**Kick-off: six-axis collaborative arm on a linear rail**

We supply machine builders. They want one arm that tends several stations beside people, and that they can bolt into their own machines. Please design the arm with its rail. The control cabinet exists: it supplies 48 V DC behind a slow 13 A breaker, CAN and 24 V, and has room for a rail amplifier.

**Work**
- Payload 12 kg, its centre up to 100 mm from the tool face, held in any pose without a time limit.
- Reach 1250 mm, from shoulder axis to last wrist axis.
- Joint ranges at least ±150° at the elbow, ±300° elsewhere.
- Joint speeds at least 150°/s at base and shoulder, 200°/s beyond.
- Rail: 750 mm of usable travel at 500 mm/s.
- Repeatability ±0.05 mm at the tool, rail moves included.
- 500 W on average for the arm.

**Fitting in**
- Tool face to ISO 9409-1-50-4-M6, with 24 V, 0.5 A and RS-485 beside it.
- Builders fix the rail with M6 screws from below, at whatever spacing their table allows.
- Rail, with all that travels below the arm's foot: at most 2000 × 380 mm. The foot stands 200 to 250 mm above the table.
- Arm at most 50 kg, so that two people can lift it; everything at most 105 kg.

**Safety and surroundings**
- Indoor workshops; arm to IP54, with no cable outside it.
- Work beside people to ISO 10218-1 and ISO/TS 15066. A power cut must not drop the load.
- A builder's fitter can exchange a joint on site with hand tools.

**Business**
- 300 a year.
- Factory cost below €18,000, with tooling written off over two years.

We have our own machine shop, electronics line and assembly hall. Regular suppliers cover pressings, forgings, mouldings, castings, profiles, springs, sheet metal, weldments, printing, gears and surface treatment.

## Design

**1. What 12 kg asks of each joint**
The reach is split into 580 mm upper arm, 552.5 mm forearm and 117.5 mm to the last wrist axis: 1250 mm in all. Near-equal links let the hand fold back close to the shoulder. The tool face lies 103.5 mm further out, square to that last step, so the load can hang √(117.5² + 203.5²) = 235 mm from the first wrist axis.
- Shoulder, from the load alone: 12 × 9.81 × (1.1325 + 0.235) = 161 N m.
- With the arm's own weight, I estimate 305 N m at the shoulder, 143 at the elbow and 31 at wrist 1.

**2. Links beside each other**
With all links in one plane, the elbow could not fold far. The forearm therefore steps 123.5 mm sideways and passes the upper arm with 123.5 − 52 − 41 = 30.5 mm between the tubes. The elbow turns ±166°, the other joints ±360°.

**3. Three joint sizes for six axes**
Six special joints would multiply tooling; one size would put a shoulder's weight on the wrist. I use two large, one medium and three small modules, wrist 1 with a longer housing.

Planetary gears are cheaper, but 3 arc minutes of play at 1250 mm is 1.1 mm. Strain wave gears avoid that. Each has a crossed roller bearing at its output, a frameless motor, and encoders on both motor and output. Steady torque is motor × ratio × 0.75:

| | Large | Medium | Small |
|---|---|---|---|
| Motor × ratio | 3.6 N m × 120 | 2 × 100 | 0.42 × 100 |
| Steady at joint | 324 N m | 150 | 31 |
| Needed | 305 | 143 | 31 |
| Gear, average | 451 | 151 | 51 |
| Speed | 178°/s | 267 | 237 |

A medium gear at the shoulder would fail: 151 N m against 305.

**4. Holding the load in a power cut**
Every motor shaft has a spring-applied brake. Through the gear they hold 4 × 120 = 480 N m, 2 × 100 = 200 and 0.5 × 100 = 50, before friction helps. A brake stop at full speed is harder on the gears than work. My estimate is up to 820 N m at the shoulder and 360 at the elbow, against momentary ratings of 1180 and 420. The three main brakes have a hand release.

**5. Joints that a fitter can part**
Flange bolts driven from inside would mean stripping a module. Instead, hexagon screws stay in a tapped ring. A slotted lip passes over their heads, turns 12° and is clamped from the side through an 8, 7 or 6 mm groove.

In the large coupling, twelve M5 at about 7 kN and 0.12 friction hold 12 × 7 × 0.12 × 63 = 635 N m, less than the brake stop. Two Ø11 steel pins therefore cross each large face, and two Ø10 each medium one. In the wrists, eight M3 at 2.5 kN hold 84 N m against a 70 N m peak. A brake stop there is still to be tested; scaled from the elbow's, it may reach 50 × 360 / 200 = 90 N m. Two Ø6 pins therefore cross each wrist face too. Standing 2 mm deep in aluminium that bears 270 N/mm², they carry 2 × 6 × 2 × 35.5 × 0.27 = 230 N m without any friction.

**6. Housings that also cool the motors**
The T-shaped housings are A356-T6, sand-cast round one core. At 300 to 600 of a size each year, steel dies would weigh on the cost target, and milling from solid would turn most of the block into chips. The stator is bonded into the casting, and two ribs lead its heat to the barrel, so no fan opens the arm to dust. Gear, seal and front bearing seats are turned in one chucking, because the rigid wave generator does not centre itself.

Between the housings run 6063-T6 tubes, Ø104 × 5 and Ø82 × 4, with turned ends bonded and pinned in. Straight tube needs hardly any tooling.

**7. Wires through the axes**
Slip rings would allow endless turning, which nobody asks for. The 48 V and CAN wires pass through a tube on each axis, 14, 12 or 8 mm in bore, and take the turn as twist. As far as wrist 1 the power wires are sized for the breaker's 13 A, as 500 W is 10.4 A; beyond it, fuses protect thinner ones. On the joints that turn ±360°, except wrist 3, each pole is split into thinner wires. Ties on both sides keep twist off the terminals.

**8. A closed skin**
Moulded caps sit on foam gaskets squeezed from 3 to 2 mm. Each coupling groove is covered by a slit acetal ring under a rubber band. The arm cable plugs into the foot.

**9. A screw that does not whip**
A single rack and pinion has about 0.1 mm of play, too much for ±0.05. I take a Ø20 ball screw with 1175 mm between its bearings. With a 17 mm core its first critical speed is about 2320 rpm. A 10 mm lead would need 3000 rpm for the required 500 mm/s and fail. A 20 mm lead needs 1800 rpm for 600 mm/s, below 80 % of critical.

The 750 W servo gives 2π × 2.39 × 0.9 / 0.020 = 676 N. With about 100 kg moving, the screw's inertia included, a stop from 600 mm/s takes 27 mm. The limit switches trip 35 mm before the buffers. Folding the motor back beside the screw would save length but add a belt; in line, everything fits into 1.80 m.

**10. Bed, carriage and pedestal**
The arm stretched sideways loads the guides with 305 / 0.104 = 2.9 kN per rail, plus less than 0.5 kN of weight, shared by two runner blocks rated 17.8 kN each. A brake stop with 820 N m raises that to about 8.3 kN. Bed, cover, slider and column are our own 6063 extrusions. A welded steel bed would be heavier and need more machining. Two slots under the bed, 136 mm apart, take M6 square nuts at any spacing along it. An 80 mm column between two plates puts the foot at 220 mm. The drag chain stands on one side only.

**Making, at 300 a year**
- Extruded, sawn and milled: bed, cover, slider, column.
- Milled 6061: bearing blocks, end and motor plates, carriage and top plates.
- Turned: foot, tube ends, tool end, flanges, shafts, brake carriers, shear pins.
- Sand-cast, then machined: six housings and the elbow bend.
- Injection-moulded PC-ABS: caps. Compression-moulded NBR: bands and bushes.
- Laser-cut steel, brushed round at its edges and then bent: chain bracket and tray.
- Bought: gears, motors, brakes, bearings, encoder rings, guides, screw, servo, chain, connectors, and a safety scanner that isn't in the model yet.

Square edges would cut a hand. The carriage, top, end and motor plates and the tool end are therefore chamfered by 0.3 mm outside, and our drawings ask for the same on every other edge that is left square.

**Assembly and service**
1. Bond the stator into the housing; lower in the rotor with carrier and brake; add seal, wave generator and gear from the other end.
2. Press the dowel into the bare output flange, never into the gear; add the cable tube; screw the flange on; fit output encoder and board.
3. Screw guides, slider and ball screw to the bed. Tighten the lock nut in the open, then slide the drive block over it. Line up both blocks on the nut.
4. Add servo, cover, pedestal, chain and foot.
5. Build the arm upward, coupling by coupling, closing each groove; join the wires; close the caps.
6. To exchange a joint, open caps and grooves, disconnect the wires, take out the set screws, lift out the pins with a magnet, loosen the screws and twist.

**Check against the brief**
- Payload: not shown yet. By estimated weights and gear efficiency, 6 % is left at the shoulder and 5 % at the elbow. Wrist 1 has no reserve. Weigh the links and measure the windings' heat in a long hold; a joint that falls short needs a stronger motor, the elbow a larger gear too.
- Reach: met, 1250 mm.
- Ranges: met, ±166° against 150 and ±360° against 300. The arm has no hard stops; limits are in software, which must be safety-rated. Wire twist at the base and in the wrists is near its estimated limit, so life is to be tested; stopping at ±300° would take a sixth off the twist.
- Joint speeds: met, 178°/s against 150, then 237 or more against 200; slower near people.
- Rail: met, 855 mm between limit switches against 750, 600 mm/s against 500.
- Repeatability, 500 W average, IP54: to be tested. The ball nut must be ordered preloaded, which the parts list doesn't ask yet.
- No cable outside the arm: met, all run inside it from the foot's socket.
- Tool face: met, four M6 on Ø50 and a Ø63 spigot; 24 V at 0.8 A against 0.5, and RS-485.
- M6 fixing: met along the rail; across it the table must suit two rows 136 mm apart. Can all your customers' tables take these?
- Size: met, about 1800 × 328 mm of 2000 × 380 with the chain at full travel; foot at 220 mm, between 200 and 250.
- Mass: the budget is 40.6 + 42 = 82.6 kg. Adding up the pieces gives nearer 43 kg for the arm and 91 in all. Met either way, against 50 and 105 kg; weigh the first unit.
- Power cut: holding met by calculation; a short enough stop near people is missed so far. A stop from full speed with full load may take 0.7 s, in which the shoulder turns on by about 178 × 0.7 / 2 = 62°; to be tested. Near people the control must therefore lower loads far more slowly: half speed still gives about 89 × 0.35 / 2 = 16°, nearly 0.4 m at a load 1.37 m out. The speed that is safe has to be worked out, together with the 30 ms in which the brakes' torque rises and the load gains speed by itself. A falling load also feeds the 48 V, which would keep the brakes open: the cabinet needs two safety relays that cut the supply and lay 1.5 ohm across the arm's side. Does yours have them?
- Work beside people: missed so far. Contact is sensed from the arm's motor currents; to be tested, above all on the rail, which can push with 676 N and more. A safety laser scanner must tell the control where people are and stop the rail before the carriage or the arm on it reaches them; this adds to the cost, and the rail waits while someone is in their way. Where it stands, how far it must see and how the cabinet takes its signal have to be worked out. So has the quick freeing of someone caught, as the hand releases lie under screwed caps. A hand can be crushed in the 30.5 mm between the tubes; the force there must be measured and limited.
- Joint exchange: hand tools suffice by design; to be tried.
- Cost: not costed, so €18,000 isn't shown; quotes and tooling must be added up before release. Shared modules, sand castings, plain tubes and extrusions serve it.
- Before ordering boards, compare both encoder chips' orientation with their data sheets.

The model that follows provides for neither the scanner nor the slower lowering. We cannot release the arm until both are in place. Your answer about the tables must come before the bed's extrusion die is ordered.

design.py (build123d, millimetres) builds the pieces and their assembly, and ends with product, the parts list, where each made piece names the folder of its shop programs. Its other words: bodies: what moves as one, the first standing still; joins: how the copies of a body hold; joints: a tree, each at 0 in the pose drawn; stops: copies that meet at the end of a range; loops: pins that close a linkage; couples: gears, screws, belts and cables; order: each copy with the way it comes from, and how far; show: about six seconds of the product at work; stands: false if it is held, hung or bolted down; mounted: what a wall, door or bench holds; yearly: how many are made in a year; spec: the ratings, loads, sizes and flows of such a product; drives: what moves each axis; tools: tool points with their payload; harnesses: wires and cables with their ends, holds and runs, cut to length. Part 1 of 4:

FILE: design.py
"""Six-axis collaborative arm, 12 kg and 1250 mm, on a ball-screw rail."""

from dataclasses import dataclass, replace
from functools import cache
from math import cos, radians, sin, sqrt, tan

from build123d import *


# ---- Axes ----
SHOULDER_HEIGHT = 163
UPPER_ARM = 580
FOREARM = 552.5
ELBOW_STEP = 123.5  # back from the upper arm to the forearm
SIDE_OFFSET = 191  # wrist 2 beside the base axis
WRIST_2 = 117.5
WRIST_3 = 103.5
POSE = {"base": 3, "shoulder": -43, "elbow": 101, "wrist 1": -64, "wrist 2": 90, "wrist 3": 0}  # from the upright, stretched arm
TRAVEL = {"base": 360, "shoulder": 360, "elbow": 166, "wrist 1": 360, "wrist 2": 360, "wrist 3": 360}

# ---- Threads and fits: screws are of class 10.9 and set with medium thread locker, but dry where they touch a cap ----
PITCH = {2.5: 0.45, 3: 0.5, 4: 0.7, 5: 0.8, 6: 1, 8: 1.25, 10: 1.5}  # ISO 261 coarse
CLEAR = {3: 3.4, 4: 4.5, 5: 5.5, 6: 6.6, 8: 9, 10: 11}  # ISO 273 medium
SINK = {3: 6, 4: 8, 5: 9.5, 6: 11, 8: 14, 10: 17.5}  # counterbores for ISO 4762
CAP_HEAD = {3: (5.5, 2.5), 4: (7, 3), 5: (8.5, 4), 6: (10, 5), 8: (13, 6), 10: (16, 8)}  # ISO 4762: head, key
BUTTON_HEAD = {3: (5.7, 2), 4: (7.6, 2.5), 5: (9.5, 3)}  # ISO 7380: head, key
HEX_HEAD = {3: (5.5, 2), 4: (7, 2.8), 5: (8, 3.5)}  # ISO 4017: across flats, height
WASHER = {3: (7, 0.5), 4: (9, 0.8), 5: (10, 1)}  # ISO 10673 N, captive on its screw: outside, thickness
PILOT_PLAY, LIP_PLAY = 0.05, 0.14
CENTRE_PLAY = 0.02  # H6 on h5, where a gear or a bearing carrier is centred on its rotor
BOND_PLAY = 0.04  # retaining compound
TUBE_BOND_PLAY = 0.2  # structural epoxy
BEARING_GRIP = 0.01  # k5 seats
DOWEL_SLOT = 1  # where a pilot or a first dowel locates a piece, the dowel that clocks it stands in a slot, so much longer than wide
LEAD_IN = 0.5
EDGE_BREAK = 0.3  # on the outer edges of plates and of the tool end; the drawings ask the same of every edge left square


@dataclass(frozen=True)
class Holes:
    """Like holes that enter a face at its spots. sink is a counterbore: diameter and depth."""

    face: Plane
    spots: list
    d: float
    depth: float
    kind: str = "drilled"
    through: bool = False
    sink: tuple = None
    fine: float = None
    pointed: bool = False
    slotted: bool = False

    pitch = property(lambda h: h.fine or PITCH[h.d])
    core = property(lambda h: round({"tapped": h.d - (h.fine or PITCH.get(h.d, 0)) + 0.01, "reamed": h.d - 0.2}.get(h.kind, h.d), 1))
    run_out = property(lambda h: 0 if h.through or h.kind == "drilled" else 1.6 * h.pitch if h.kind == "tapped" else 0.7)


# ---- Joint modules: z runs from the coupling face of the output to the cap, the side port looks along +x ----
LIP_ROOT = 2  # radius at the root of a coupling's slotted lip
FLANGE_WEB = 4  # of an output flange, below its coupling face
PORT_RIM = 2.5  # wall round the recess that centres the lip
PORT_RING = 18  # depth of the tapped ring behind a port's face
TWIST = 12  # from a keyhole's eye to the screw's seat
BOLT_ROWS = tuple(side + 26 * (k - 2.5) for side in (90, 270) for k in range(6))  # two rows of six screws, with a shear pin in each gap
LOCATING_SCREW, LOCATING_RISE = (2.5, 4), 1.5  # above the floor of the recess
SPIGOT = (2.2, 1.5)  # step on which the cover ring slides: depth, height
COVER_RING_T = 0.8
COVER_RING_PLAY = 0.15
COVER_RING_ARC = 358
BAND_GAP = 0.4
BAND_STRETCH = 1.2  # its bore is moulded so much under the cover ring's radius
RIM_SLANT = 15
GASKET_T, GASKET_GAP, GASKET_W = 3, 2, 3.2  # self-adhesive closed-cell EPDM, squeezed by a third
CAP_WALL, CAP_BEAD, CAP_EDGE, CAP_DRAFT = 2.2, 3, 3, 1.5
CAP_RECESS, CAP_BOSS = (6.4, 2.4), (9.6, 4.4)  # round each screw: diameter, depth
CAP_RIB, CAP_SEAT, CAP_PLAY = (1.4, 2, 4), 0.5, 0.1  # ribs that centre a cap in the milled mouth: thickness, width, reach
BULKHEAD, SEAL_W, SEAL_LAND, RIB_W, CAST_FILLET = 5.5, 4, 1.5, 14, 2.5
AIR_GAP, SLOTS, POLES, WINDING_INSET, LEAD_SLOT = 0.6, 18, 16, 2.5, 12
WAVES, BEARING_SHIM, REAR_SINK, REAR_SHOULDER = 3, 0.3, 3.5, 2  # the rear bearing is located in the carrier; a wave washer presses on the front one
GROOVE_PLAY, SNAP_RING_ARC = 0.1, 335
SKIRT_WALL, SKIRT_SEAT, SKIRT_GRIP = 1.3, 4, 0.09  # s6 ring in the mouth of the elbow's gear seat, levered out like a seal
KEY, KEY_LENGTH, KEY_DEPTH = 3, 8, 1.8  # DIN 6885 A
PILOT_H = 2
DOWEL = (4, 10)  # clocks the output flange
DOWEL_SEAT, DOWEL_GRIP = 6, 0.01  # it is pressed so deep into the bare flange, which is reamed so much under size
DOWEL_ROOM, DOWEL_PLAY = 5, 0.02  # its free end slides into an E8 slot in the gear's output face: depth, play across
BUSH_GRIP, BUSH_WALL, BUSH_L, BUSH_COLLAR = 0.3, 1.15, 6, (2, 1.5)
TUBE_FOOT = 2  # where the cable tube stands in the flange
BOARD_T, BOARD_HOLE = 1.6, 3.2
RING_T, RING_HUB, RING_HUB_R, RING_SCREW = 5, 4.5, 18, 2.5  # output encoder ring, hub of the motor's ring, their set screws
RING_SHIM = 0.6  # chosen from 0.3 to 0.9 by a depth gauge from the brake carrier, it sets the output ring's gap
# Each encoder ring has two tracks, of 32 and 31 pole pairs. So fine a field falls to 2 % before it reaches the other ring's reader.
TRACK_RS, TRACK_WS, POLE_WS, READ_GAPS = (11.24, 18.37), (6.2, 6.6), (1.28, 2), (1.3, 1.6)  # output ring, motor ring; the readers are 0.9 high
READER_ANGLES = (0, 90)  # where their readers lie about the axis
GUIDE_COLLAR, TIE_HOLE, TIE_SET_BACK, TIE_TAB = 1.5, 2.8, 5.5, (1.2, 2.4)  # wire guide and its tab for two cable ties
BRIDGE_WALL, BRIDGE_SKIM, BRIDGE_EDGE, BRIDGE_STEP, BRIDGE_SCREW_X = 6, 0.5, -23, (6.5, 2), 9  # angle that leads the transistors' heat to the carrier
GAP_PAD, PAD_GAP = (10, 1.5), 1.2  # width and thickness, squeezed by a fifth
RELEASE_LEVER = (12, 3)
PILLAR_AF, PILLAR_STUD = 5.5, 5


@dataclass(frozen=True)
class Module:
    name: str
    d: float  # barrel
    port: float  # from the axis to the side port's face
    cross: float  # height of the port's axis
    blend: float  # between barrel and port
    band: float  # width of the coupling groove
    rim_rise: float  # slanted rim above the port's axis
    cap_rise: float
    crown_r: float  # flat top of the cap
    pillar_r: float  # cap screws, and the pillars under them
    pillar_angles: tuple
    rib_angles: tuple  # of the cap
    wall: float
    bolts: tuple  # coupling screws: thread, length, count, radius
    eye: float  # of a keyhole
    lip: float  # thickness of the slotted lip, and depth of its recess
    locating_angles: tuple
    mouth_r: float  # opening of the port
    hub: float  # height of the gear's output face
    gear: tuple  # size, ratio
    gear_d: float
    gear_l: float
    output_d: float  # inner ring of the crossed roller bearing
    output_bore: float
    race_w: float  # its width
    teeth_w: float  # width of the rigid ring
    gear_screws: tuple  # thread, length, count, radius
    flange_screws: tuple  # thread, length, count, radius
    bearing: tuple  # of the rotor shaft: bore, outside, width
    washer: tuple  # wave washer: outside, bore, sheet, fitted height, free height, newtons
    clips: tuple  # behind the wave generator, and at the rear bearing on the shaft and in the bore: groove diameter, thickness, width
    seal_d: float
    tube_bearing: tuple  # bore, outside, width
    tube_bore: float
    bush_d: float  # hole for the cable bush
    stator: tuple  # outside, bore, stack, end winding
    rotor_bore: float
    sleeve_r: float  # round the stator
    carrier_screws: tuple  # thread, length, angles
    carrier_t: float
    brake: tuple  # diameter, height, length of its screws
    pillar: float  # under the board
    notch: tuple  # way for the wires at the board's edge: x, width
    leads_y: float  # where the motor's leads leave the sleeve
    tie_ys: tuple
    post: tuple  # where the tie post stands
    capacitors: tuple  # where the bus capacitors stand on the board
    bridge_xs: tuple = None  # ends of the heat bridge; the wrists lose 1 W and need none
    pin: tuple = None  # shear pins across a coupling's face: diameter, length
    step: float = 1

    r = property(lambda j: j.d / 2)
    neck_r = property(lambda j: j.r - j.step)
    spigot_r = property(lambda j: j.neck_r - SPIGOT[0])
    skirt_z = property(lambda j: j.band - SPIGOT[1])
    recess_r = property(lambda j: j.neck_r - PORT_RIM)
    lip_r = property(lambda j: j.recess_r - LIP_PLAY / 2)
    groove_r = property(lambda j: j.bolts[3] - j.eye / 2 - 1 - LIP_ROOT)
    bolt_angles = property(lambda j: BOLT_ROWS if j.bolts[2] == len(BOLT_ROWS) else spaced(j.bolts[2]))
    bolt_spots = property(lambda j: polar(j.bolts[3], j.bolt_angles))
    loose_skirt = property(lambda j: j.gear_d / 2 > j.spigot_r)
    room_r = property(lambda j: j.r - j.wall)
    board_r = property(lambda j: j.pillar_r + 4.5)
    pillars = property(lambda j: polar(j.pillar_r, j.pillar_angles))
    shaft_r = property(lambda j: j.bearing[0] / 2)
    keyed_r = property(lambda j: j.shaft_r - 0.5)
    end_r = property(lambda j: j.shaft_r - 1)
    shaft_bore = property(lambda j: j.tube_bearing[0] + 2.5)
    land_r = property(lambda j: (j.bearing[0] + j.bearing[1] + 1) / 4)
    boss_r = property(lambda j: j.stator[1] / 2 - 1 if j.bearing[2] < 5 else j.bearing[1] / 2 + 4.5)
    tube_r = property(lambda j: j.tube_bearing[0] / 2)
    pitch_r = property(lambda j: round(j.gear[0] * 1.27, 1))
    seat_z = property(lambda j: j.hub + j.gear_l)
    floor_z = property(lambda j: j.seat_z + 2 * j.gear_screws[0] + 4)
    gear_grip = property(lambda j: j.gear_screws[1] - 1.5 * j.gear_screws[0] - 0.5)
    cam_z = property(lambda j: j.seat_z - j.teeth_w)
    cam_top = property(lambda j: j.seat_z - 1.5)
    washer_z = property(lambda j: j.seat_z + SEAL_W + SEAL_LAND)
    front_z = property(lambda j: j.washer_z + j.washer[3])
    stack_z = property(lambda j: j.front_z + j.bearing[2] + 2)
    stack_top = property(lambda j: j.stack_z + j.stator[2])
    rear_top = property(lambda j: j.brake_z - REAR_SINK)
    rear_z = property(lambda j: j.rear_top - j.bearing[2])
    sleeve_top = property(lambda j: j.stack_top + j.stator[3] + PILOT_H + 1)
    brake_z = property(lambda j: j.sleeve_top + j.carrier_t)
    board_z = property(lambda j: j.brake_z + j.pillar)
    shaft_end = property(lambda j: j.cam_z - round(2.5 * j.clips[0][1]))
    shaft_top = property(lambda j: j.board_z - READ_GAPS[0] - RING_T - RING_SHIM)
    clip_zs = property(lambda j: (j.cam_z - j.clips[0][1], j.rear_top, j.rear_top + BEARING_SHIM))
    key_zs = property(lambda j: (j.cam_z + j.teeth_w / 2 - 0.5, j.brake_z + j.brake[1] / 2))
    centre_r = property(lambda j: j.tube_bore / 2 + 1)
    tie_x = property(lambda j: -j.tube_r - TIE_SET_BACK)
    post_h = property(lambda j: j.pillar - 10)
    rim_z = property(lambda j: j.cross + j.rim_rise)
    mouth_z = property(lambda j: max(j.sleeve_top + 1, round(j.rim_z - j.r * tan(radians(RIM_SLANT)) - 1)))
    cap_z = property(lambda j: j.cross + j.cap_rise)
    cap_pillar = property(lambda j: round(j.cap_z - CAP_BOSS[1] - j.board_z - BOARD_T, 1))
    port_face = property(lambda j: Plane((j.port, 0, j.cross), (0, 0, -1), (1, 0, 0)))
    rim_face = property(lambda j: Plane(Pos(0, 0, j.rim_z) * Rot(0, -RIM_SLANT, 0)))


LARGE = Module(
    "Large", d=146, port=85, cross=95, blend=10, band=8, rim_rise=56, cap_rise=87, crown_r=64.5, pillar_r=58,
    pillar_angles=(30, 90, 150, 210, 270, 330), rib_angles=(50, 130, 230, 310), wall=5.5,
    bolts=(5, 18, 12, 63), eye=10.5, lip=7, locating_angles=(7, 187), pin=(11, 6), mouth_r=54, hub=9,
    gear=(40, 120), gear_d=135, gear_l=66.5, output_d=96, output_bore=40, race_w=21, teeth_w=17, gear_screws=(6, 65, 12, 60), flange_screws=(8, 16, 8, 36),
    bearing=(30, 42, 7), washer=(41.6, 35, 0.5, 2, 4, 75), clips=((26.6, 1.5, 3.2), (29, 1.5, 2.3), (43.2, 1.5, 2.3)), seal_d=40,
    tube_bearing=(17, 23, 4), tube_bore=14, bush_d=12.5,
    stator=(94, 70, 26, 6), rotor_bore=57, sleeve_r=57.5, carrier_screws=(4, 14, (45, 135, 225, 315)), carrier_t=7,
    brake=(92, 16, 22), pillar=28, notch=(44, 48), leads_y=-12, tie_ys=(-5, 5, 13), post=(52.5, 4), bridge_xs=(-20, 30),
    capacitors=((16, 48), (4, 46), (-33, -24), (-33, -38), (-12, -50), (12, -50)))
MEDIUM = Module(
    "Medium", d=118, step=4, port=69, cross=66, blend=8, band=7, rim_rise=47, cap_rise=80, crown_r=49, pillar_r=43,
    pillar_angles=(45, 135, 225, 315), rib_angles=(60, 150, 210, 325), wall=4.5,
    bolts=(4, 14, 12, 46.5), eye=9.5, lip=6, locating_angles=(7, 187), pin=(10, 5), mouth_r=37, hub=7,
    gear=(32, 100), gear_d=110, gear_l=37, output_d=74, output_bore=32, race_w=15, teeth_w=14, gear_screws=(5, 35, 12, 50), flange_screws=(6, 12, 8, 27),
    bearing=LARGE.bearing, washer=LARGE.washer, clips=LARGE.clips, seal_d=LARGE.seal_d,
    tube_bearing=(15, 21, 4), tube_bore=12, bush_d=12.5,
    stator=(76, 56, 26, 5), rotor_bore=45, sleeve_r=45.5, carrier_screws=(3, 12, (60, 150, 210, 300)), carrier_t=5.5,
    brake=(76, 16, 22), pillar=28, notch=(34, 44), leads_y=-11, tie_ys=(-5, 5, 13), post=(42.5, 4), bridge_xs=(-20, 18),
    capacitors=((12, 36), (0, 37), (-20, 23), (18, 13)))
SMALL = Module(
    "Small", d=87, port=51, cross=WRIST_2 - 51, blend=6, band=6, rim_rise=35, cap_rise=59, crown_r=38.5, pillar_r=32.5,
    pillar_angles=(60, 180, 300), rib_angles=(40, 140, 220, 320), wall=4,
    bolts=(3, 10, 8, 35), eye=7.5, lip=4, locating_angles=(97, 277), pin=(6, 4), mouth_r=29, hub=7,
    gear=(17, 100), gear_d=76, gear_l=38, output_d=52, output_bore=22, race_w=10, teeth_w=12, gear_screws=(3, 35, 8, 33), flange_screws=(4, 12, 8, 19),
    bearing=(20, 27, 4), washer=(26.6, 23, 0.3, 1.5, 3.2, 35), clips=((17, 1.2, 2.4), (19.2, 1.2, 1.75), (27.8, 1, 1.75)), seal_d=28,
    tube_bearing=(10, 15, 4), tube_bore=8, bush_d=8.5,
    stator=(50, 35, 14, 4), rotor_bore=26, sleeve_r=33, carrier_screws=(3, 10, (45, 135, 225, 315)), carrier_t=5.5,
    brake=(50, 10, 16), pillar=22, notch=(27.5, 40), leads_y=-10, tie_ys=(-4, 4, 11), post=(29.5, 4), capacitors=((8, 17),))
LONG = replace(SMALL, cross=SIDE_OFFSET + ELBOW_STEP - LARGE.port - LARGE.cross - SMALL.port)  # wrist 1


# ---- Tubes, elbow, foot and tool end ----
@dataclass(frozen=True)
class TubeEnd:
    joint: Module
    tube: tuple  # outside, wall
    height: float  # from the coupling face to the tube
    flare: float  # radius of the hollow curve; 0 for a plain cone
    pin_side: str = "-x"  # of the cross pin that clocks it in the tube

    plug_r = property(lambda e: e.tube[0] / 2 - e.tube[1] + TUBE_SEAT - TUBE_BOND_PLAY / 2)
    bore_r = property(lambda e: round(min(e.plug_r - 4.5, e.joint.groove_r - 1.5 * e.joint.lip)))


UPPER_TUBE, FOREARM_TUBE = (104, 5), (82, 4)
PLUG_L, TUBE_SEAT, TUBE_PIN = 30, 0.5, (6, 10)  # bonded length in a tube, what is bored from its wall there, cross pin
SHOULDER_END, UPPER_END = TubeEnd(LARGE, UPPER_TUBE, 32, 18), TubeEnd(MEDIUM, UPPER_TUBE, 15, 0)
ELBOW_END, WRIST_END = TubeEnd(MEDIUM, FOREARM_TUBE, 28, 18, "+y"), TubeEnd(SMALL, FOREARM_TUBE, 12, 0, "+x")
ELBOW_IN, ELBOW_OUT, ELBOW_BEND, ELBOW_WALL = ELBOW_STEP - MEDIUM.cross, 66, 56, 5
ELBOW_FACE = Plane((ELBOW_OUT, 0, -ELBOW_IN), (0, 0, -1), (1, 0, 0))
ELBOW_TURN = Rot(0, 0, 90)  # takes the locating screws of both couplings out of the bend's crease
ELBOW_RINGS = [Plane(face.location * ELBOW_TURN) for face in (Plane.XY, ELBOW_FACE)]
UPPER_SPAN, FOREARM_SPAN = UPPER_ARM - LARGE.port - MEDIUM.port, FOREARM - ELBOW_OUT - SMALL.port
UPPER_TUBE_L, FOREARM_TUBE_L = UPPER_SPAN - SHOULDER_END.height - UPPER_END.height, FOREARM_SPAN - ELBOW_END.height - WRIST_END.height

FOOT_D, FOOT_H, FOOT_RIM, FOOT_NECK = 190, SHOULDER_HEIGHT - LARGE.cross, 12, 3
FOOT_BORE = 124
FOOT_BOLT_R, FOOT_SEAT, SCALLOP_R, SCALLOP_AT = 85, 10, 20, 95.5
ARCH, ARCH_Y = (10, 15), 20  # in the rim, to lever the foot off its dowels: width, height
ARCH_DEPTH = 30  # blind, so that the arm stays closed to dust and splashes
SOCKET_X, SOCKET_Z, SOCKET_HOLE, SOCKET_SEAT, SOCKET_L = 80, 27, 20, 40, 16
SOCKET_FLANGE, SOCKET_PITCH, SOCKET_SCREW = (28, 3), 22.6, (3, 10)  # square flange of M23 power sockets, on a bare spot face
TIE_BAR, TIE_BAR_SINK, TIE_BAR_Y, TIE_BAR_SCREW = (15, 148, 5), 8, 69, (4, 12)  # across the foot's underside
BASE_POST, BASE_POST_X = 35, -5  # stands on that bar and holds the wires on the base axis
PLUG_D, PLUG_SPAN, PLUG_THREAD = 28, (6, 40), 23

TOOL_L = WRIST_3 - SMALL.cross
TOOL_SPIGOT, TOOL_RECESS, TOOL_BOLT_R = (63, 7), (31.5, 6), 25  # ISO 9409-1-50-4-M6
TOOL_SEAM, TOOL_PORT_Z, TOOL_PORT_X, TOOL_PORT_L = -8, -18, 40.5, 12
TOOL_BOARD_Z, TOOL_BOARD_R, TOOL_SCREW_R, TOOL_SCREW_ANGLES = -26, 28, 24, (22.5, 157.5, 292.5)
RELIEF_R, RELIEF_W, RELIEF_DEPTH, RELIEF_SHORT = 23.5, 10, 0.8, 19  # in the ledge, clear of the board's vias; its arcs stop so many degrees short of the screws
TOOL_PLUGS_X, TOOL_TIES_X, TOOL_TIE_Y = (4, -5), (8, -0.5, -8.5), 9.5  # supply and bus, and the holes for their ties

# ---- Rail: it runs along y, the motor is at -y ----
BED_W, BED_H, BED_Y = 170, 55, (-550, 775)
BED_WALL, BED_FLOOR, BED_LEDGE, BED_TROUGH = 9, (4, 16), 21, 76
SIDE_SLOT_Z, SIDE_SLOT, SIDE_LINE_Z = 10, (4.4, 2, 7.6, 5), 30  # T-slot: mouth, lip, width, depth
BASE_SLOT_X, BASE_SLOT, NUT_GATE = 68, (6.6, 3, 11, 6), (16, 13, 6.5)  # M6 square nuts slide in through a gate in the far end plate
COVER_TOP, COVER_SHOULDER, COVER_HEM, COVER_CROWN, COVER_T, COVER_CORNER = 89, 86, 75, 92, 3, 8
END_PLATE_T, END_SCREWS = 10, [(-80.5, 47), (80.5, 47), (-20, 10), (20, 10)]
GUIDE_X, GUIDE_Z, GUIDE_Y, GUIDE_PITCH = 52, 18, (-430, 730), 60
GUIDE, RUNNER, RUNNER_HOLES, RUNNER_Y = (20, 17.5), (44, 77.5, 30), (32, 36), 58  # ISO 12090 size 20
SCREW_Z, SCREW_D, SCREW_LEAD, JOURNAL, DRIVE_END = 50, 20, 20, 15, 12
NUT_D, NUT_L, NUT_FLANGE, NUT_BOLT_R = 39, 37, (62, 46, 10), 25
NUT_TURN, OIL_HOLE = -60, (6, 6)  # the nut is turned so that the M6 oil hole in its flange's flat looks toward the nipple
BANJO, HOLLOW_SCREW = (12, 10, NUT_FLANGE[2]), (15, 8, 4)  # block on that hole; its screw: length, across flats, head
SCREW_BEARING = (JOURNAL, 32, 9)  # 7002 and 6002
BLOCK_W, DRIVE_BLOCK_Y, IDLE_BLOCK_Y = 124, (BED_Y[0], -440), (735, BED_Y[1])
BLOCK_TOP = COVER_TOP - COVER_T
BLOCK_CROWN, BLOCK_SHOULDER = COVER_CROWN - 4, COVER_SHOULDER - COVER_T - 1  # the blocks follow the cover
BLOCK_Z, BLOCK_PLAY = BED_FLOOR[1] - 1.5, 0.2  # both blocks stand in seats that are milled with those of the guides, and are lined up on the nut
BLOCK_SINK, BLOCK_SCREW_X, DRIVE_SCREWS_Y, IDLE_SCREWS_Y = 30, 51, (-529, -456), (743, 766)
COVER_SCREW_X, DRIVE_COVER_Y, IDLE_COVER_Y = 29, (-538, -454), (749,)
COUPLING, COUPLING_Y, COUPLING_BORE, COUPLING_ROOM, KEY_WINDOW = (40, 50), -557, 44, 86, 10
CLAMP_SCREWS, CLAMP_SEAT, CLAMP_SLIT = [(14, 10), (14, 40)], 7, 1.5  # in the coupling's hubs
BEARING_CAP, BEARING_CAP_BOLT_R, BEARING_LAND = (54, 6), 22, 27
BEARING_PROUD = 0.4  # the fixed pair stands out of its seat, so that the cap clamps it
# At 600 mm/s the carriage, arm, load and screw carry 18 J. With the servo still pushing, two buffers take that in 11 of the 14.5 that are free, at 4.7 kN.
BUFFER, BUFFER_STUD, BUFFER_RATE, BUFFER_SPOTS = (25, 25), (6, 8), 215, [(-50, 66), (50, 66)]  # on both ends of the slider; N/mm
HEAD_ROOM = (11, 6)  # in the idle block, for the ball nut's screws
SLIDER_W, SLIDER_L, WING, WING_Z, SLIDER_TOP = 200, 200, 13, (57, 73), 90
SLIDER_BACK, SLIDER_KEEL, SLIDER_TUNNEL = 81, (56, 20), 36
# The first nipple greases the ball nut. The second, and its twin on the chain side, each feed a gallery over two runner blocks.
GALLERY_D, GALLERY_Z, GALLERY_PLUG, RISER_PLUG, GREASE_WAY, GREASE_PORT = 6.8, 55, (8, 8), (6, 8), 5, 3
NIPPLE, NIPPLE_THREAD, NIPPLE_WAY = (8, 1, 5.5), 7.5, 6  # its thread, pitch and length; the tapped depth, and the way behind it
RUNNER_PORT_Y = 30.25  # the top port in a runner block's end cap, from the block's middle
NUT_WAY, NUT_WAY_X = (4.5, 45), 30  # drilled aslant from the banjo, it meets the way from the nipple there
GREASE_SEAL, GREASE_SEAL_ROOM, END_CAP_DROP = (4, 2), 1.6, 1  # O-ring at each port, squeezed by a fifth
NIPPLE_SINK, NIPPLE_ARCH, NIPPLES_Y, NIPPLE_Z, WING_HOLES_Y, WING_HOLES_Z = 6, 18, (56, -12), 63, (80, 18, -48, -72), 77
PLATE, PLATE_CORNER, PLATE_SIDE_Y, PLATE_SIDE_Z = (220, 200, 30), 1.5, (-75, -25, 25, 75), 8
PLATE_SCREWS_Y = (-88, -32, 34, 90)
COLUMN, COLUMN_H, COLUMN_LINES = 180, 80, 20
COLUMN_WALL, COLUMN_BOLT, COLUMN_BOSS = 10, 76, 27
TOP_PLATE = (192, 192, 20)
COLUMN_Z = SLIDER_TOP + PLATE[2]
MOUNT_Z = COLUMN_Z + COLUMN_H + TOP_PLATE[2]
MOTOR_PLATE = (96, 80, 12)
MOTOR_PLATE_BOLT_R, MOTOR_SPIGOT, SPIGOT_WAY, SPIGOT_PLAY = 29, (48, END_PLATE_T + 3), 49, 0.04  # the spigot passes the end plate and centres in the drive block
SERVO, SERVO_L, SERVO_FLANGE, SERVO_PILOT, SERVO_BOLT_R, SERVO_SHAFT = 80, 180, 8, (70, 3), 45, (19, 35)
SERVO_Y = BED_Y[0] - END_PLATE_T - MOTOR_PLATE[2]
STROKE = (DRIVE_BLOCK_Y[1] + BUFFER[1] + SLIDER_L / 2, IDLE_BLOCK_Y[0] - BUFFER[1] - SLIDER_L / 2)

CHAIN_X, CHAIN_W, CHAIN_H, CHAIN_PITCH, CHAIN_CHEEK, CHAIN_BAR = 157, 70, 32, 42, 7, (30, 3.5)
CHAIN_LINKS, CHAIN_BEND_Y = (13, 8, 14), 621  # upper run, bend, lower run
CHAIN_LAP, CHAIN_PIN, CHAIN_PLAY, CHAIN_SEAM = 26, 8, 0.2, 1
CHAIN_R = CHAIN_PITCH / 2 / sin(radians(90 / CHAIN_LINKS[1]))
SHEET_T, SHEET_BEND, SHEET_CORNER = 3, 3, 4
CHAIN_LOW = SHEET_T + CHAIN_H / 2
CHAIN_HIGH = CHAIN_LOW + 2 * CHAIN_R
CHAIN_ENDS = [CHAIN_BEND_Y - CHAIN_PITCH * (n + 1) + 14 for n in CHAIN_LINKS[::2]]  # screws of the moving and the fixed end
CHAIN_LUG, CHAIN_STUD = 12, (4, 12)
SHELF_X, SHELF_Y, SHELF_Z = 218, (-96, 100), CHAIN_HIGH - CHAIN_H / 2
TRAY_X, TRAY_Y, TRAY_H, TRAY_SCREWS_Y, TRAY_SCREW_Z = 212, (-30, 960), (32, 18), (10, 250, 490, 730), 24.5  # under the whole lower run at full stroke
SWITCH, SWITCH_Z, SWITCHES_Y = (8, 28, 12), 50, (-380, -307, 675)  # limit, home, limit: 1 under the wing, 35 before each buffer; a stop takes 27
CABLE_D, CABLE_X, CLAMP_AT, LEAD_D = 9, CHAIN_X + 19, 14, 3
CLIPS = [[(-430, SWITCH_Z), (-535, SWITCH_Z)], [(-377, 38), (-515, 38)], [(739, SWITCH_Z)]]  # y, z along each switch's lead
EARTH_SPOT, EARTH_LUG = (-510, TRAY_SCREW_Z), 0.8  # on a bare spot of the bed

UP = (Align.CENTER, Align.CENTER, Align.MIN)
DOWN = (Align.CENTER, Align.CENTER, Align.MAX)


# ---- Sketches and features that many pieces share ----
def polar(r, angles):
    return [(r * cos(radians(a)), r * sin(radians(a))) for a in angles]


def spaced(count):
    """Even angles that straddle the x axis."""
    return [(k + 0.5) * 360 / count for k in range(count)]


def both_sides(x, ys):
    return [(side * x, y) for side in (-1, 1) for y in ys]


def facing(way, at):
    """A face that looks along an axis. Its own x and y are the two other coordinates; the first is negated on -z, +y and -x."""
    axis, sign = "xyz".index(way[1]), int(way[0] + "1")
    normal = Vector(*(float(k == axis) for k in range(3)))
    return Plane(normal * at, [(0, sign, 0), (-sign, 0, 0), (sign, 0, 0)][axis], normal * sign)


def tapped(face, spots, d, grip):
    """Blind threads for screws that enter by grip."""
    return Holes(face, spots, d, round(grip + 1.5 * PITCH[d] + 0.1, 1), "tapped")


def sunk(face, spots, d, depth, sink):
    """Counterbored clearance holes."""
    return Holes(face, spots, CLEAR[d], depth, through=True, sink=(SINK[d], sink))


def dowel_slot(spots, d):
    """The last hole, drawn out along its line to the other one, or to the pilot on the axis."""
    locating, clocking = map(Vector, [(0, 0), *spots][-2:])
    with BuildSketch() as slot:
        SlotCenterPoint(clocking, clocking + (clocking - locating).normalized() * DOWEL_SLOT / 2, d)
    return slot.face()


def drill(groups):
    for h in groups:
        with Locations(h.face), Locations(*h.spots):
            Hole(h.d / 2, h.depth)
            if h.run_out:
                Hole(h.core / 2, h.depth + h.run_out)
            if h.sink:
                Hole(h.sink[0] / 2, h.sink[1])
            if h.pointed:
                with Locations((0, 0, -h.depth)):
                    Cone(0, h.d / 2, 0.3 * h.d, align=DOWN, mode=Mode.SUBTRACT)
        if h.slotted:
            extrude(h.face * dowel_slot(h.spots, h.d), h.depth, -h.face.z_dir, mode=Mode.SUBTRACT)


def eased(corners):
    """An outline as (point, radius of the arc that leads to it). A third number chamfers a corner; a negative one rounds it."""
    path = []
    for before, corner, after in zip(corners[-1:] + corners[:-1], corners, corners[1:] + corners[:1]):
        point, size = Vector(corner[:2]), corner[2] if len(corner) > 2 else 0
        if not size:
            path.append((point, 0))
            continue
        back, ahead = (Vector(before[:2]) - point).normalized(), (Vector(after[:2]) - point).normalized()
        reach = size if size > 0 else -size / tan(radians(back.get_angle(ahead)) / 2)
        radius = 0 if size > 0 else size if back.cross(ahead).Z < 0 else -size
        path += [(point + back * reach, 0), (point + ahead * reach, radius)]
    return path


def outline(corners, plane=Plane.XZ):
    path = eased(corners)
    with BuildSketch(plane) as sketch:
        with BuildLine():
            for (start, _), (end, radius) in zip(path[-1:] + path, path):
                if radius:
                    RadiusArc(start, end, radius)
                elif (end - start).length > 1e-6:
                    Line(start, end)
        make_face()
    return sketch.sketch


def symmetric(half):
    return half + [(-c[0], *c[1:]) for c in reversed(half)]


def ring(inner, outer, z0, z1, edge=0, mode=Mode.ADD):
    revolve(outline([(inner, z0), (outer, z0, edge), (outer, z1, edge), (inner, z1)]), Axis.Z, mode=mode)


def disc(plane, r, inner=0):
    with BuildSketch(plane) as sketch:
        Circle(r)
        if inner:
            Circle(inner, mode=Mode.SUBTRACT)
    return sketch.sketch


def hexagon(z, across):
    with BuildSketch(Plane.XY.offset(z)) as sketch:
        RegularPolygon(across / 2, 6, major_radius=False)
    return sketch.sketch


def block(xs, ys, zs, mode=Mode.ADD):
    with Locations((xs[0], ys[0], zs[0])):
        Box(xs[1] - xs[0], ys[1] - ys[0], zs[1] - zs[0], align=Align.MIN, mode=mode)


def span(width, middle=0):
    return middle - width / 2, middle + width / 2


def break_edges(plate):
    """Round both faces of a plate, before any hole is made."""
    for k in (0, -1):
        chamfer(plate.edges().group_by(Axis.Z)[k], EDGE_BREAK)


# ---- Keyhole coupling: hexagon screws stay in a tapped ring, a slotted lip twists under their heads ----
# Two shear pins then slide in through the groove and drop across the face, each held by a locating screw.
# Without any friction they carry 1110 N m in the large coupling, 620 in the medium one and 230 in the small one before the aluminium yields.
def recess_profile(j):
    return [(0, -j.lip), (j.recess_r, -j.lip), (j.recess_r, -LEAD_IN), (j.recess_r + LEAD_IN, 0), (0, 0)]


def coupling_holes(j, face):
    d, length = j.bolts[:2]
    return tapped(face.offset(-j.lip), j.bolt_spots, d, length - j.lip - WASHER[d][1])


def pin_spots(j):
    return polar(j.neck_r - LOCATING_SCREW[1] - j.pin[0] / 2, j.locating_angles)


def pin_seats(j, face):
    return [Holes(face.offset(-j.lip), pin_spots(j), j.pin[0], j.pin[1] / 2)] if j.pin else []


def locating_places(j):
    return [Rot(0, 0, angle) * Pos(j.neck_r, 0, LOCATING_RISE - j.lip) * Rot(0, 90, 0) for angle in j.locating_angles]


def locating_holes(j, face):
    return [Holes(Plane(face.location * place).offset(1.5), [(0, 0)], LOCATING_SCREW[0], PORT_RIM + 2, "tapped", through=True) for place in locating_places(j)]


def ring_holes(j, face):
    return [coupling_holes(j, face), *pin_seats(j, face), *locating_holes(j, face)]


def tapped_side(j, face):
    revolve(outline(recess_profile(j), Plane(face.location * Plane.XZ.location)), Axis(face.origin, face.z_dir), mode=Mode.SUBTRACT)
    drill(ring_holes(j, face))


def slotted_side(j):
    d, _, _, r = j.bolts
    with BuildSketch() as slots:
        for angle in j.bolt_angles:
            SlotArc(Edge.make_circle(r, start_angle=angle, end_angle=angle + TWIST), CLEAR[d])
        with Locations(*polar(r, [angle + TWIST for angle in j.bolt_angles])):
            Circle(j.eye / 2)
        with PolarLocations(j.neck_r, len(j.locating_angles), j.locating_angles[0]):
            SlotCenterToCenter(2 * LOCATING_SCREW[1], LOCATING_SCREW[0] + 0.1)
        if j.pin:
            with Locations(*pin_spots(j)):
                Circle(j.pin[0] / 2)
    extrude(slots.sketch, j.lip, dir=(0, 0, -1), mode=Mode.SUBTRACT)


def shear_pin_profile(j):
    r, length = (j.pin[0] - CENTRE_PLAY) / 2, j.pin[1]
    return [(0, 0), (r, 0, 0.2), (r, length, 0.2), (0, length)]


def make_shear_pin(j):
    """A sliding fit: a magnet lifts it out."""
    with BuildPart() as pin:
        revolve(outline(shear_pin_profile(j)), Axis.Z)
    return pin.part


# ---- Housing, cap and seals of a module ----
@cache
def housing_skin(j, past=20):
    """Barrel and blended port, running on past all three ends."""
    with BuildPart() as skin:
        with Locations((0, 0, -past)):
            Cylinder(j.r, j.cap_z + 2 * past, align=UP, rotation=(0, 0, 180))
        extrude(disc(j.port_face.offset(-j.port), j.neck_r), j.port + past)
        fillet(skin.edges().filter_by(GeomType.BSPLINE), j.blend)
    return skin.part


@cache
def housing_room(j, past=20):
    """The cored room round the motor sleeve, above the gear, open to cap and port."""
    with BuildPart() as room:
        extrude(disc(j.port_face.offset(-j.port), j.mouth_r), j.port + past)
        ring(0, j.r, 0, j.floor_z, mode=Mode.SUBTRACT)
        revolve(outline([(0, j.floor_z), (-j.room_r, j.floor_z, -CAST_FILLET), (-j.room_r, j.cap_z + past), (0, j.cap_z + past)]), Axis.Z)
        revolve(outline([(0, 0), (j.sleeve_r + 3, 0), (j.sleeve_r + 3, j.floor_z), (j.sleeve_r, j.floor_z, -CAST_FILLET), (j.sleeve_r, j.sleeve_top + 2),
                         (0, j.sleeve_top + 2)], Plane.YZ), Axis.Z, mode=Mode.SUBTRACT)
        block(span(RIB_W), span(j.d), (j.floor_z, j.sleeve_top - 3), Mode.SUBTRACT)  # two ribs lead the motor's heat to the barrel
    return room.part


def trough_profile(j):
    """The cored room for the lower end winding."""
    outer = j.stator[0] / 2 - 1.5
    return [(j.boss_r, j.seat_z + BULKHEAD, -1), (outer, j.seat_z + BULKHEAD, -1), (outer, j.stack_z + 5), (j.boss_r, j.stack_z + 5)]


def gear_side(j):
    """From the chamfer beside the band, over skirt, gear seat and seal seat, to the centre bore."""
    gear, seal, edge = j.gear_d / 2, j.seal_d / 2, j.step / 2
    skirt = [(gear, j.band, LEAD_IN)] if j.loose_skirt else [(j.spigot_r, j.band), (j.spigot_r, j.skirt_z), (gear, j.skirt_z, LEAD_IN)]
    return [(j.r + j.step, j.band + edge), (j.r, j.band + edge), (j.r - edge, j.band), *skirt,
            (gear, j.seat_z), (seal, j.seat_z, LEAD_IN), (seal, j.seat_z + SEAL_W), (j.land_r, j.seat_z + SEAL_W)]


def housing_bores(j):
    """Seats of gear, lip seal and front bearing, which are turned in one chucking and run true within 0.01; then those of stator and cap."""
    bearing, stator, boss_top = j.bearing[1] / 2, j.stator[0] / 2, j.front_z + j.bearing[2]
    return [(0, -30), (j.r + j.step, -30), *gear_side(j),
            (j.land_r, j.washer_z), (bearing, j.washer_z), (bearing, boss_top, LEAD_IN), (j.boss_r + 1, boss_top),
            (j.boss_r + 1, j.stack_z), (stator, j.stack_z), (stator, j.sleeve_top, LEAD_IN), (j.sleeve_r + 1, j.sleeve_top),
            (j.sleeve_r + 1, j.mouth_z), (j.room_r + CAP_SEAT, j.mouth_z), (j.room_r + CAP_SEAT, j.cap_z), (0, j.cap_z)]


def carrier_spots(j):
    return polar((j.stator[0] / 2 + j.sleeve_r) / 2, j.carrier_screws[2])


def housing_holes(j):
    d, length, count, r = j.gear_screws
    return [tapped(facing("-z", j.seat_z), polar(r, spaced(count)), d, length - j.gear_grip),
            tapped(facing("+z", j.sleeve_top), carrier_spots(j), j.carrier_screws[0], j.carrier_screws[1] - j.carrier_t)]


def make_housing(j):
    with BuildPart() as housing:
        add(housing_skin(j))
        split(bisect_by=j.rim_face, keep=Keep.BOTTOM)
        split(bisect_by=j.port_face, keep=Keep.BOTTOM)
        add(housing_room(j), mode=Mode.SUBTRACT)
        revolve(outline(trough_profile(j)), Axis.Z, mode=Mode.SUBTRACT)
        revolve(outline(housing_bores(j), Plane.YZ), Axis.Z, mode=Mode.SUBTRACT)
        block((0, j.sleeve_r), span(LEAD_SLOT, j.leads_y), (j.stack_top, j.sleeve_top), Mode.SUBTRACT)
        tapped_side(j, j.port_face)
        drill(housing_holes(j))
    return housing.part


def skirt_ring_profile(j):
    bore, seat, top = j.spigot_r - SKIRT_WALL, (j.gear_d + SKIRT_GRIP) / 2, j.band + SKIRT_SEAT
    return [(bore, j.skirt_z), (j.spigot_r, j.skirt_z), (j.spigot_r, j.band), (seat, j.band), (seat, top, LEAD_IN), (bore, top)]


def make_skirt_ring(j):
    """Where the gear is wider than the cover ring, this ring follows it into its seat and carries the spigot."""
    with BuildPart() as skirt:
        revolve(outline(skirt_ring_profile(j)), Axis.Z)
    return skirt.part


def slanted(j, r, lift, inner=0):
    """Where a cylinder of radius r meets the rim's plane, lifted along the axis."""
    with BuildSketch(Plane(Pos(0, 0, lift) * j.rim_face.location)) as sketch:
        Ellipse(r / cos(radians(RIM_SLANT)), r)
        if inner:
            Ellipse(inner / cos(radians(RIM_SLANT)), inner, mode=Mode.SUBTRACT)
    return sketch.sketch


CAP_LIFT = GASKET_GAP / cos(radians(RIM_SLANT))


def cap_notches(j, z, width):
    """From each screw out over the crown's edge."""
    with BuildSketch(Plane.XY.offset(z)) as notches:
        with PolarLocations(j.pillar_r + width, len(j.pillar_angles), j.pillar_angles[0]):
            SlotCenterToCenter(2 * width, width)
    return notches.sketch


@cache
def cap_skin(j):
    lean = CAP_BEAD * tan(radians(CAP_DRAFT))
    with BuildPart() as skin:
        loft([slanted(j, j.r - 0.6, CAP_LIFT + CAP_BEAD), disc(Plane.XY.offset(j.cap_z), j.crown_r)], ruled=True)
        fillet(skin.faces().sort_by(Axis.Z)[-1].edges(), CAP_EDGE)
        loft([slanted(j, j.r + 0.5, CAP_LIFT), slanted(j, j.r + 0.5 - lean, CAP_LIFT + CAP_BEAD)], ruled=True)
        extrude(cap_notches(j, j.cap_z + 1, CAP_RECESS[0] + 0.3), -CAP_RECESS[1] - 1, taper=2.5, mode=Mode.SUBTRACT)
        with Locations(Plane.XY.offset(j.cap_z)), Locations(*j.pillars):
            Hole(CLEAR[3] / 2, CAP_BOSS[1])
    return skin.part


@cache
def cap_room(j):
    ceiling = Plane.XY.offset(j.cap_z - CAP_WALL).shift_origin((0.3, 0, j.cap_z - CAP_WALL))
    with BuildPart() as room:
        loft([slanted(j, j.r - CAP_WALL, CAP_LIFT - 1), slanted(j, j.r - CAP_WALL - 0.5, CAP_LIFT + CAP_BEAD - 0.7),
              disc(ceiling, j.crown_r - 0.7 * CAP_WALL)], ruled=True)
        extrude(cap_notches(j, j.cap_z, CAP_BOSS[0] + 0.6), -CAP_BOSS[1], taper=4, mode=Mode.SUBTRACT)
    return room.part


@cache
def cap_ribs(j):
    """They reach past the gasket into the housing, which so takes a knock on the cap."""
    (thick, width, reach), outer = CAP_RIB, j.room_r + CAP_SEAT - CAP_PLAY
    wall, crown, top = j.r - 0.8 * CAP_WALL, j.crown_r - 0.3 * CAP_WALL, j.cap_z - CAP_WALL
    with BuildPart() as ribs:
        for angle in j.rib_angles:
            rim = j.rim_z + outer * cos(radians(angle)) * tan(radians(RIM_SLANT))
            root, share = rim + CAP_LIFT + CAP_BEAD, (wall - outer + width - 0.5) / (wall - crown)
            tip = (wall + share * (crown - wall), root + share * (top - root))
            with BuildPart():
                side = Plane(Rot(0, 0, angle) * Plane.XZ.location)
                extrude(outline([(outer - width + 0.3, rim - reach), (outer - 0.1, rim - reach, 0.6), (outer, root), (wall, root), tip, (outer - width, tip[1])], side), thick, both=True)
                across = Plane(Rot(0, 0, angle) * Plane.YZ.location)
                extrude(outline(symmetric([(thick / 2 - 0.15, rim - reach), (thick / 2 + 0.15, tip[1])]), across), j.r, both=True, mode=Mode.INTERSECT)
    return ribs.part


def make_cap(j):
    with BuildPart() as cap:
        add(cap_skin(j))
        add(cap_room(j), mode=Mode.SUBTRACT)
        add(cap_ribs(j))
    return cap.part


def make_gasket(j):
    outer = j.r - 0.2
    with BuildPart() as gasket:
        with BuildSketch():
            Ellipse(outer / cos(radians(RIM_SLANT)), outer)
            Ellipse((outer - GASKET_W) / cos(radians(RIM_SLANT)), outer - GASKET_W, mode=Mode.SUBTRACT)
        extrude(amount=GASKET_T)
    return gasket.part


def make_cover_ring(j):
    """A slit ring that snaps into the coupling groove and slides on the spigot."""
    inner, top = j.spigot_r + COVER_RING_PLAY, j.band - BAND_GAP
    with BuildPart() as cover:
        revolve(outline([(inner, 0), (inner + COVER_RING_T, 0), (inner + COVER_RING_T, top), (inner, top)]), Axis.Z, COVER_RING_ARC)
    return cover.part

def band_profile(j):
    """The bore is drawn as moulded. Stretched on, the band presses the slit cover ring onto the spigot."""
    seat, top = j.spigot_r + COVER_RING_PLAY + COVER_RING_T, j.band - BAND_GAP
    bore = round(seat - BAND_STRETCH, 1)
    return [(bore, 0), (j.neck_r + 0.4, 0), (j.neck_r + 0.4, top, -0.6), (seat - COVER_RING_PLAY, top), (bore, j.skirt_z - 1)]


def make_band(j):
    with BuildPart() as band:
        revolve(outline(band_profile(j)), Axis.Z)
    return band.part


# ---- Made pieces inside a module ----
def flange_profile(j):
    pilot, face, dish = (j.output_bore - PILOT_PLAY) / 2, j.output_d / 2 - 1, j.groove_r - 1
    web = [(dish - j.lip + FLANGE_WEB, -FLANGE_WEB), (dish, -j.lip)] if j.lip > FLANGE_WEB else []
    return [(j.bush_d / 2, -FLANGE_WEB, LEAD_IN), *web, (j.lip_r, -j.lip, LEAD_IN), (j.lip_r, 0), (j.groove_r, 0, -LIP_ROOT), (j.groove_r, j.hub - 1, LEAD_IN),
            (face, j.hub - 1), (face, j.hub), (pilot, j.hub), (pilot, j.hub + PILOT_H, LEAD_IN),
            (j.tube_r, j.hub + PILOT_H, LEAD_IN), (j.tube_r, TUBE_FOOT), (j.bush_d / 2, TUBE_FOOT)]


def dowel_spot(j):
    return [(0, j.flange_screws[3])]


def flange_holes(j):
    d, _, count, r = j.flange_screws
    return [sunk(facing("-z", -FLANGE_WEB), polar(r, spaced(count)), d, FLANGE_WEB + j.hub, d + 0.2),
            Holes(facing("+z", j.hub), dowel_spot(j), DOWEL[0] - DOWEL_GRIP, DOWEL_SEAT, "reamed")]


def make_output_flange(j):
    with BuildPart() as flange:
        revolve(outline(flange_profile(j)), Axis.Z)
        slotted_side(j)
        drill(flange_holes(j))
    return flange.part


def shaft_profile(j, stock=0):
    """stock is left on the seats of the wave generator and of both bearings until they are ground, in one set-up."""
    seat, collar, rotor = j.shaft_r + BEARING_GRIP / 2 + stock, j.shaft_r + 1.2, (j.rotor_bore - BOND_PLAY) / 2
    cam, keyed, end, bore, top = j.end_r - BEARING_GRIP / 2 + stock, j.keyed_r - 0.015, j.end_r - CENTRE_PLAY / 2, j.shaft_bore / 2, j.shaft_top
    front, rear, nest = j.front_z + j.bearing[2], j.brake_z - 0.7, j.tube_bearing[1] / 2
    return [(bore, j.shaft_end, 0.3), (cam, j.shaft_end, LEAD_IN), (cam, j.cam_top), (seat, j.cam_top, 0.4), (seat, front),
            (collar, front), (collar, front + 1), (rotor + 1.5, front + 1), (rotor + 1.5, j.stack_z), (rotor, j.stack_z),
            (rotor, j.stack_top, LEAD_IN), (collar, j.stack_top), (collar, j.rear_z), (seat, j.rear_z), (seat, rear),
            (keyed, rear + 1), (keyed, top - RING_HUB), (end, top - RING_HUB), (end, top, 0.3), (nest, top, 0.3),
            (nest, nest_floor(j)), (bore, nest_floor(j))]


def nest_floor(j):
    """The tube bearing's outer ring floats above it, and so takes no thrust."""
    return j.shaft_top - j.tube_bearing[2] - 0.5


def clip_groove(j, k):
    """Its two flanks. The play lies on the side away from what the ring holds."""
    low = j.clip_zs[k] - GROOVE_PLAY * (k == 0)
    return low, low + j.clips[k][1] + GROOVE_PLAY


def key_places(j):
    return [Pos(r - KEY_DEPTH, 0, z) * Rot(0, 90, 0) for r, z in zip((j.end_r, j.keyed_r), j.key_zs)]


def make_rotor_shaft(j):
    with BuildPart() as shaft:
        revolve(outline(shaft_profile(j), Plane.YZ), Axis.Z)
        for k in (0, 1):
            ring(j.clips[k][0] / 2, j.shaft_r + 1, *clip_groove(j, k), mode=Mode.SUBTRACT)
        with BuildSketch(*key_places(j)):
            SlotOverall(KEY_LENGTH + 0.1, KEY)
        extrude(amount=KEY, mode=Mode.SUBTRACT)
    return shaft.part


def carrier_profile(j):
    pilot, nest, low = (j.stator[0] - CENTRE_PLAY) / 2, j.bearing[1] / 2, j.rear_z - REAR_SHOULDER
    return [(j.land_r, low), (j.boss_r, low, LEAD_IN), (j.boss_r, j.sleeve_top - PILOT_H),
            (pilot, j.sleeve_top - PILOT_H, LEAD_IN), (pilot, j.sleeve_top), (j.board_r, j.sleeve_top, 0.3),
            (j.board_r, j.brake_z, 0.3), (nest, j.brake_z, 0.3), (nest, j.rear_z), (j.land_r, j.rear_z)]


def brake_spots(j):
    return polar(j.brake[0] / 2 - 3.5, (90, 210, 330))


def bridge_spots(j):
    return both_sides(BRIDGE_SCREW_X, [-j.brake[0] / 2 - 1 - BRIDGE_WALL / 2]) if j.bridge_xs else []


def carrier_holes(j):
    face = facing("+z", j.brake_z)
    return [Holes(face, carrier_spots(j), CLEAR[j.carrier_screws[0]], j.carrier_t, through=True),
            Holes(face, [*brake_spots(j), *j.pillars, j.post, *bridge_spots(j)], 3, j.carrier_t + PILOT_H, "tapped", True)]


def wire_notch(j, x, ys):
    return [(j.d, ys[1]), (x, ys[1], -3.5), (x, ys[0], -3.5), (j.d, ys[0])]


def carrier_notch(j):
    return wire_notch(j, j.stator[0] / 2 + 2.5, (-j.notch[1] / 2, -1.5))


def make_brake_carrier(j):
    """The motor's leads pass its notch, supply and bus its flat."""
    with BuildPart() as carrier:
        revolve(outline(carrier_profile(j)), Axis.Z)
        ring(0, j.clips[2][0] / 2, *clip_groove(j, 2), mode=Mode.SUBTRACT)
        extrude(outline(carrier_notch(j), Plane.XY), j.brake_z, dir=(0, 0, 1), mode=Mode.SUBTRACT)
        block((j.sleeve_r, j.r), span(j.d), (0, j.brake_z), Mode.SUBTRACT)
        drill(carrier_holes(j))
    return carrier.part


def bridge_sizes(j):
    """The back of the angle's leg, and its top."""
    return bridge_spots(j)[0][1] - BRIDGE_WALL / 2, j.pillar - PAD_GAP


def bridge_holes(j):
    seat = bridge_sizes(j)[1] - BRIDGE_STEP[1]
    return Holes(facing("+z", seat), bridge_spots(j), CLEAR[3], seat, through=True)


def make_heat_bridge(j):
    back, top = bridge_sizes(j)
    with BuildPart() as bridge:
        block(j.bridge_xs, (back, back + BRIDGE_WALL), (0, top))
        block(j.bridge_xs, (back, BRIDGE_EDGE), (top - BRIDGE_WALL + BRIDGE_SKIM, top))
        block(j.bridge_xs, (back, back + BRIDGE_STEP[0]), (top - BRIDGE_STEP[1], top), Mode.SUBTRACT)
        drill([bridge_holes(j)])
    return bridge.part


def make_gap_pad(j):
    with BuildPart() as pad:
        block(j.bridge_xs, (BRIDGE_EDGE - GAP_PAD[0], BRIDGE_EDGE), (0, GAP_PAD[1]))
    return pad.part


def cable_tube_profile(j):
    """Its upper shoulder carries the tube bearing, the shim and the output encoder ring."""
    bore, body, low, high, top = j.tube_bore / 2, j.tube_r + 0.5, j.hub + PILOT_H + 1, j.shaft_top - j.tube_bearing[2], j.board_z - 1
    end = j.tube_r - 0.01
    return [(bore, TUBE_FOOT, 0.3), (end, TUBE_FOOT, 0.3), (end, low), (body, low + 1), (body, high), (end, high), (end, top, 0.3), (bore, top, 0.3)]


def make_cable_tube(j):
    with BuildPart() as tube:
        revolve(outline(cable_tube_profile(j)), Axis.Z)
    return tube.part


def make_cable_bush(hole):
    body = (hole + BUSH_GRIP) / 2
    bore, collar = body - BUSH_WALL, body + BUSH_COLLAR[0]
    with BuildPart() as bush:
        revolve(outline([(bore, -BUSH_COLLAR[1], -1), (collar, -BUSH_COLLAR[1], -0.5), (collar, 0), (body, 0), (body, BUSH_L, 0.4), (bore, BUSH_L)]), Axis.Z)
    return bush.part


def make_wire_guide(j):
    """It lines the board's centre hole, keeps the wires off the mouth of the turning tube, and carries their ties."""
    bore, spigot, collar, top = j.tube_bore / 2 - 0.3, j.centre_r - 0.15, j.centre_r + GUIDE_COLLAR, TIE_TAB[1]
    with BuildPart() as guide:
        block((j.tie_x - TIE_HOLE, -bore - 2), (j.tie_ys[0] - TIE_HOLE, j.tie_ys[-1] + TIE_HOLE), TIE_TAB)
        fillet(guide.edges().filter_by(Axis.Z), 2)
        revolve(outline([(bore, -BOARD_T, -0.6), (spigot, -BOARD_T, 0.3), (spigot, 0), (collar, 0), (collar, top), (bore, top, -1.8)]), Axis.Z)
        with Locations(*[(j.tie_x, y, top) for y in j.tie_ys]):
            Hole(TIE_HOLE / 2)
    return guide.part


def make_drive_board(j):
    with BuildPart() as board:
        with BuildSketch():
            Circle(j.board_r)
            Circle(j.centre_r, mode=Mode.SUBTRACT)
            add(outline(wire_notch(j, j.notch[0], span(j.notch[1])), Plane.XY), mode=Mode.SUBTRACT)
            with Locations(*j.pillars):
                Circle(BOARD_HOLE / 2, mode=Mode.SUBTRACT)
        extrude(amount=BOARD_T)
    return board.part


# ---- Bought units inside a module ----
def keyed_bore(r, z0, z1):
    ring(0, r, z0, z1, mode=Mode.SUBTRACT)
    block((0, r + KEY - KEY_DEPTH + 0.2), span(KEY + 0.02), (z0, z1), Mode.SUBTRACT)


def make_rigid_ring(j):
    d, _, count, r = j.gear_screws
    with BuildPart() as rigid:
        ring(j.pitch_r + 0.1, (j.gear_d - CENTRE_PLAY) / 2, j.cam_z, j.seat_z, LEAD_IN)
        with PolarLocations(r, count, spaced(count)[0]):
            Hole(CLEAR[d] / 2, j.seat_z)
    return rigid.part


def raceway(j, half):
    """The square race of the crossed rollers."""
    r, z = j.output_d / 2, j.hub + j.race_w / 2
    return outline([(r - half, z), (r, z - half), (r + half, z), (r, z + half)])


def make_output_bearing_outer(j):
    d, _, count, r = j.gear_screws
    with BuildPart() as outer:
        ring(j.output_d / 2 + 0.1, j.gear_d / 2 - 0.4, j.hub + 1, j.cam_z, LEAD_IN)
        ring(0, j.pitch_r + 1.5, j.hub + j.race_w, j.cam_z, mode=Mode.SUBTRACT)  # room for the cup
        revolve(raceway(j, j.race_w / 4 + 0.06), Axis.Z, mode=Mode.SUBTRACT)
        if j.loose_skirt:  # the screw heads lie in an open rebate
            ring(r - SINK[d] / 2 - 0.25, j.r, 0, j.seat_z - j.gear_grip, mode=Mode.SUBTRACT)
        drill([sunk(facing("-z", j.hub + 1), polar(r, spaced(count)), d, j.gear_l, j.gear_l - 1 - j.gear_grip)])
    return outer.part


def output_threads(j):
    d, _, count, r = j.flange_screws
    return Holes(facing("-z", j.hub), polar(r, spaced(count)), d, j.race_w - 3.5, "tapped")


def make_output_bearing_inner(j):
    """The gear is ordered with the dowel's slot, which its maker cuts with the threads."""
    with BuildPart() as inner:
        revolve(outline([(j.output_bore / 2, j.hub, LEAD_IN), (j.output_d / 2, j.hub, LEAD_IN), (j.output_d / 2, j.hub + j.race_w),
                         (j.output_bore / 2, j.hub + j.race_w)]), Axis.Z)
        revolve(raceway(j, j.race_w / 4), Axis.Z)
        drill([output_threads(j), Holes(facing("-z", j.hub), dowel_spot(j), DOWEL[0] + DOWEL_PLAY, DOWEL_ROOM, slotted=True)])
    return inner.part


def make_flexspline(j):
    bore, boss, z, r = j.tube_r + 2, j.output_bore / 2 + 3, j.hub + j.race_w, j.pitch_r
    with BuildPart() as cup:
        revolve(outline([(bore, z), (boss, z), (boss, z + 2), (r - 0.5, z + 2, -1.6), (r - 0.5, j.cam_z), (r, j.cam_z), (r, j.seat_z - 1),
                         (r - 1.1, j.seat_z - 1), (r - 1.1, z + 2.6, -1), (boss, z + 2.6), (boss, z + 3), (bore, z + 3)]), Axis.Z)
    return cup.part


def make_wave_generator(j):
    """The rigid oval cam, bored for the hollow shaft."""
    r, top = j.pitch_r - 1.15, j.cam_top
    with BuildPart() as cam:
        with BuildSketch(Plane.XY.offset(j.cam_z)):
            Ellipse(r, 0.98 * r)
        extrude(amount=top - j.cam_z)
        for z in (j.cam_z, top - 2):
            ring(0.78 * r, 0.92 * r, z, z + 2, mode=Mode.SUBTRACT)
        keyed_bore(j.end_r, j.cam_z, top)
    return cam.part


def stator_slots(j):
    outside, bore = j.stator[0] / 2, j.stator[1] / 2
    with BuildSketch(Plane.XY.offset(j.stack_z)) as slots:
        with PolarLocations((outside + bore) / 2 - 0.8, SLOTS):
            Rectangle(outside - bore - 4.4, bore / 5)
    return slots.sketch


def make_stator(j):
    with BuildPart() as stack:
        ring(j.stator[1] / 2, (j.stator[0] - BOND_PLAY) / 2, j.stack_z, j.stack_top, 0.3)
        extrude(stator_slots(j), j.stator[2], mode=Mode.SUBTRACT)
    return stack.part


def make_winding(j):
    with BuildPart() as winding:
        for z in (j.stack_z - j.stator[3], j.stack_top):
            ring(j.stator[1] / 2 + 0.6, j.stator[0] / 2 - WINDING_INSET, z, z + j.stator[3], 0.3)
        extrude(stator_slots(j), j.stator[2])
    return winding.part


def make_rotor(j):
    r = j.stator[1] / 2 - AIR_GAP
    with BuildPart() as rotor:
        ring(j.rotor_bore / 2, r, j.stack_z, j.stack_top)
        chamfer(rotor.edges().filter_by(GeomType.CIRCLE).group_by(SortBy.RADIUS)[0], LEAD_IN)
        with PolarLocations(r, POLES):  # gaps between the magnets
            Box(3.6, 1, j.stack_top, align=UP, mode=Mode.SUBTRACT)
    return rotor.part


def make_brake(j):
    """Magnet body, armature and pressure plate. On the three main axes a sprung lever, in the open once the cap is off, releases it by hand."""
    r, top = j.brake[0] / 2, j.brake_z + j.brake[1]
    with BuildPart() as brake:
        ring(j.keyed_r + 4, r, j.brake_z, top, LEAD_IN)
        ring(0, r - 6, top - 3.7, top - 1.5, mode=Mode.SUBTRACT)
        ring(r - 1, r, top - 3.7, top - 1.5, mode=Mode.SUBTRACT)
        if j is not SMALL:
            block((1 - j.board_r, 2 - r), span(RELEASE_LEVER[0]), span(RELEASE_LEVER[1], top - 6))
        with Locations(*brake_spots(j)):
            Hole(CLEAR[3] / 2, top)
    return brake.part


def make_brake_disc(j):
    top = j.brake_z + j.brake[1]
    with BuildPart() as lining:
        ring(0, j.keyed_r + 3.3, j.brake_z + 0.5, top - 0.5)
        ring(0, j.brake[0] / 2 - 6.6, top - 3.6, top - 1.6)
        keyed_bore(j.keyed_r, j.brake_z, top)
    return lining.part
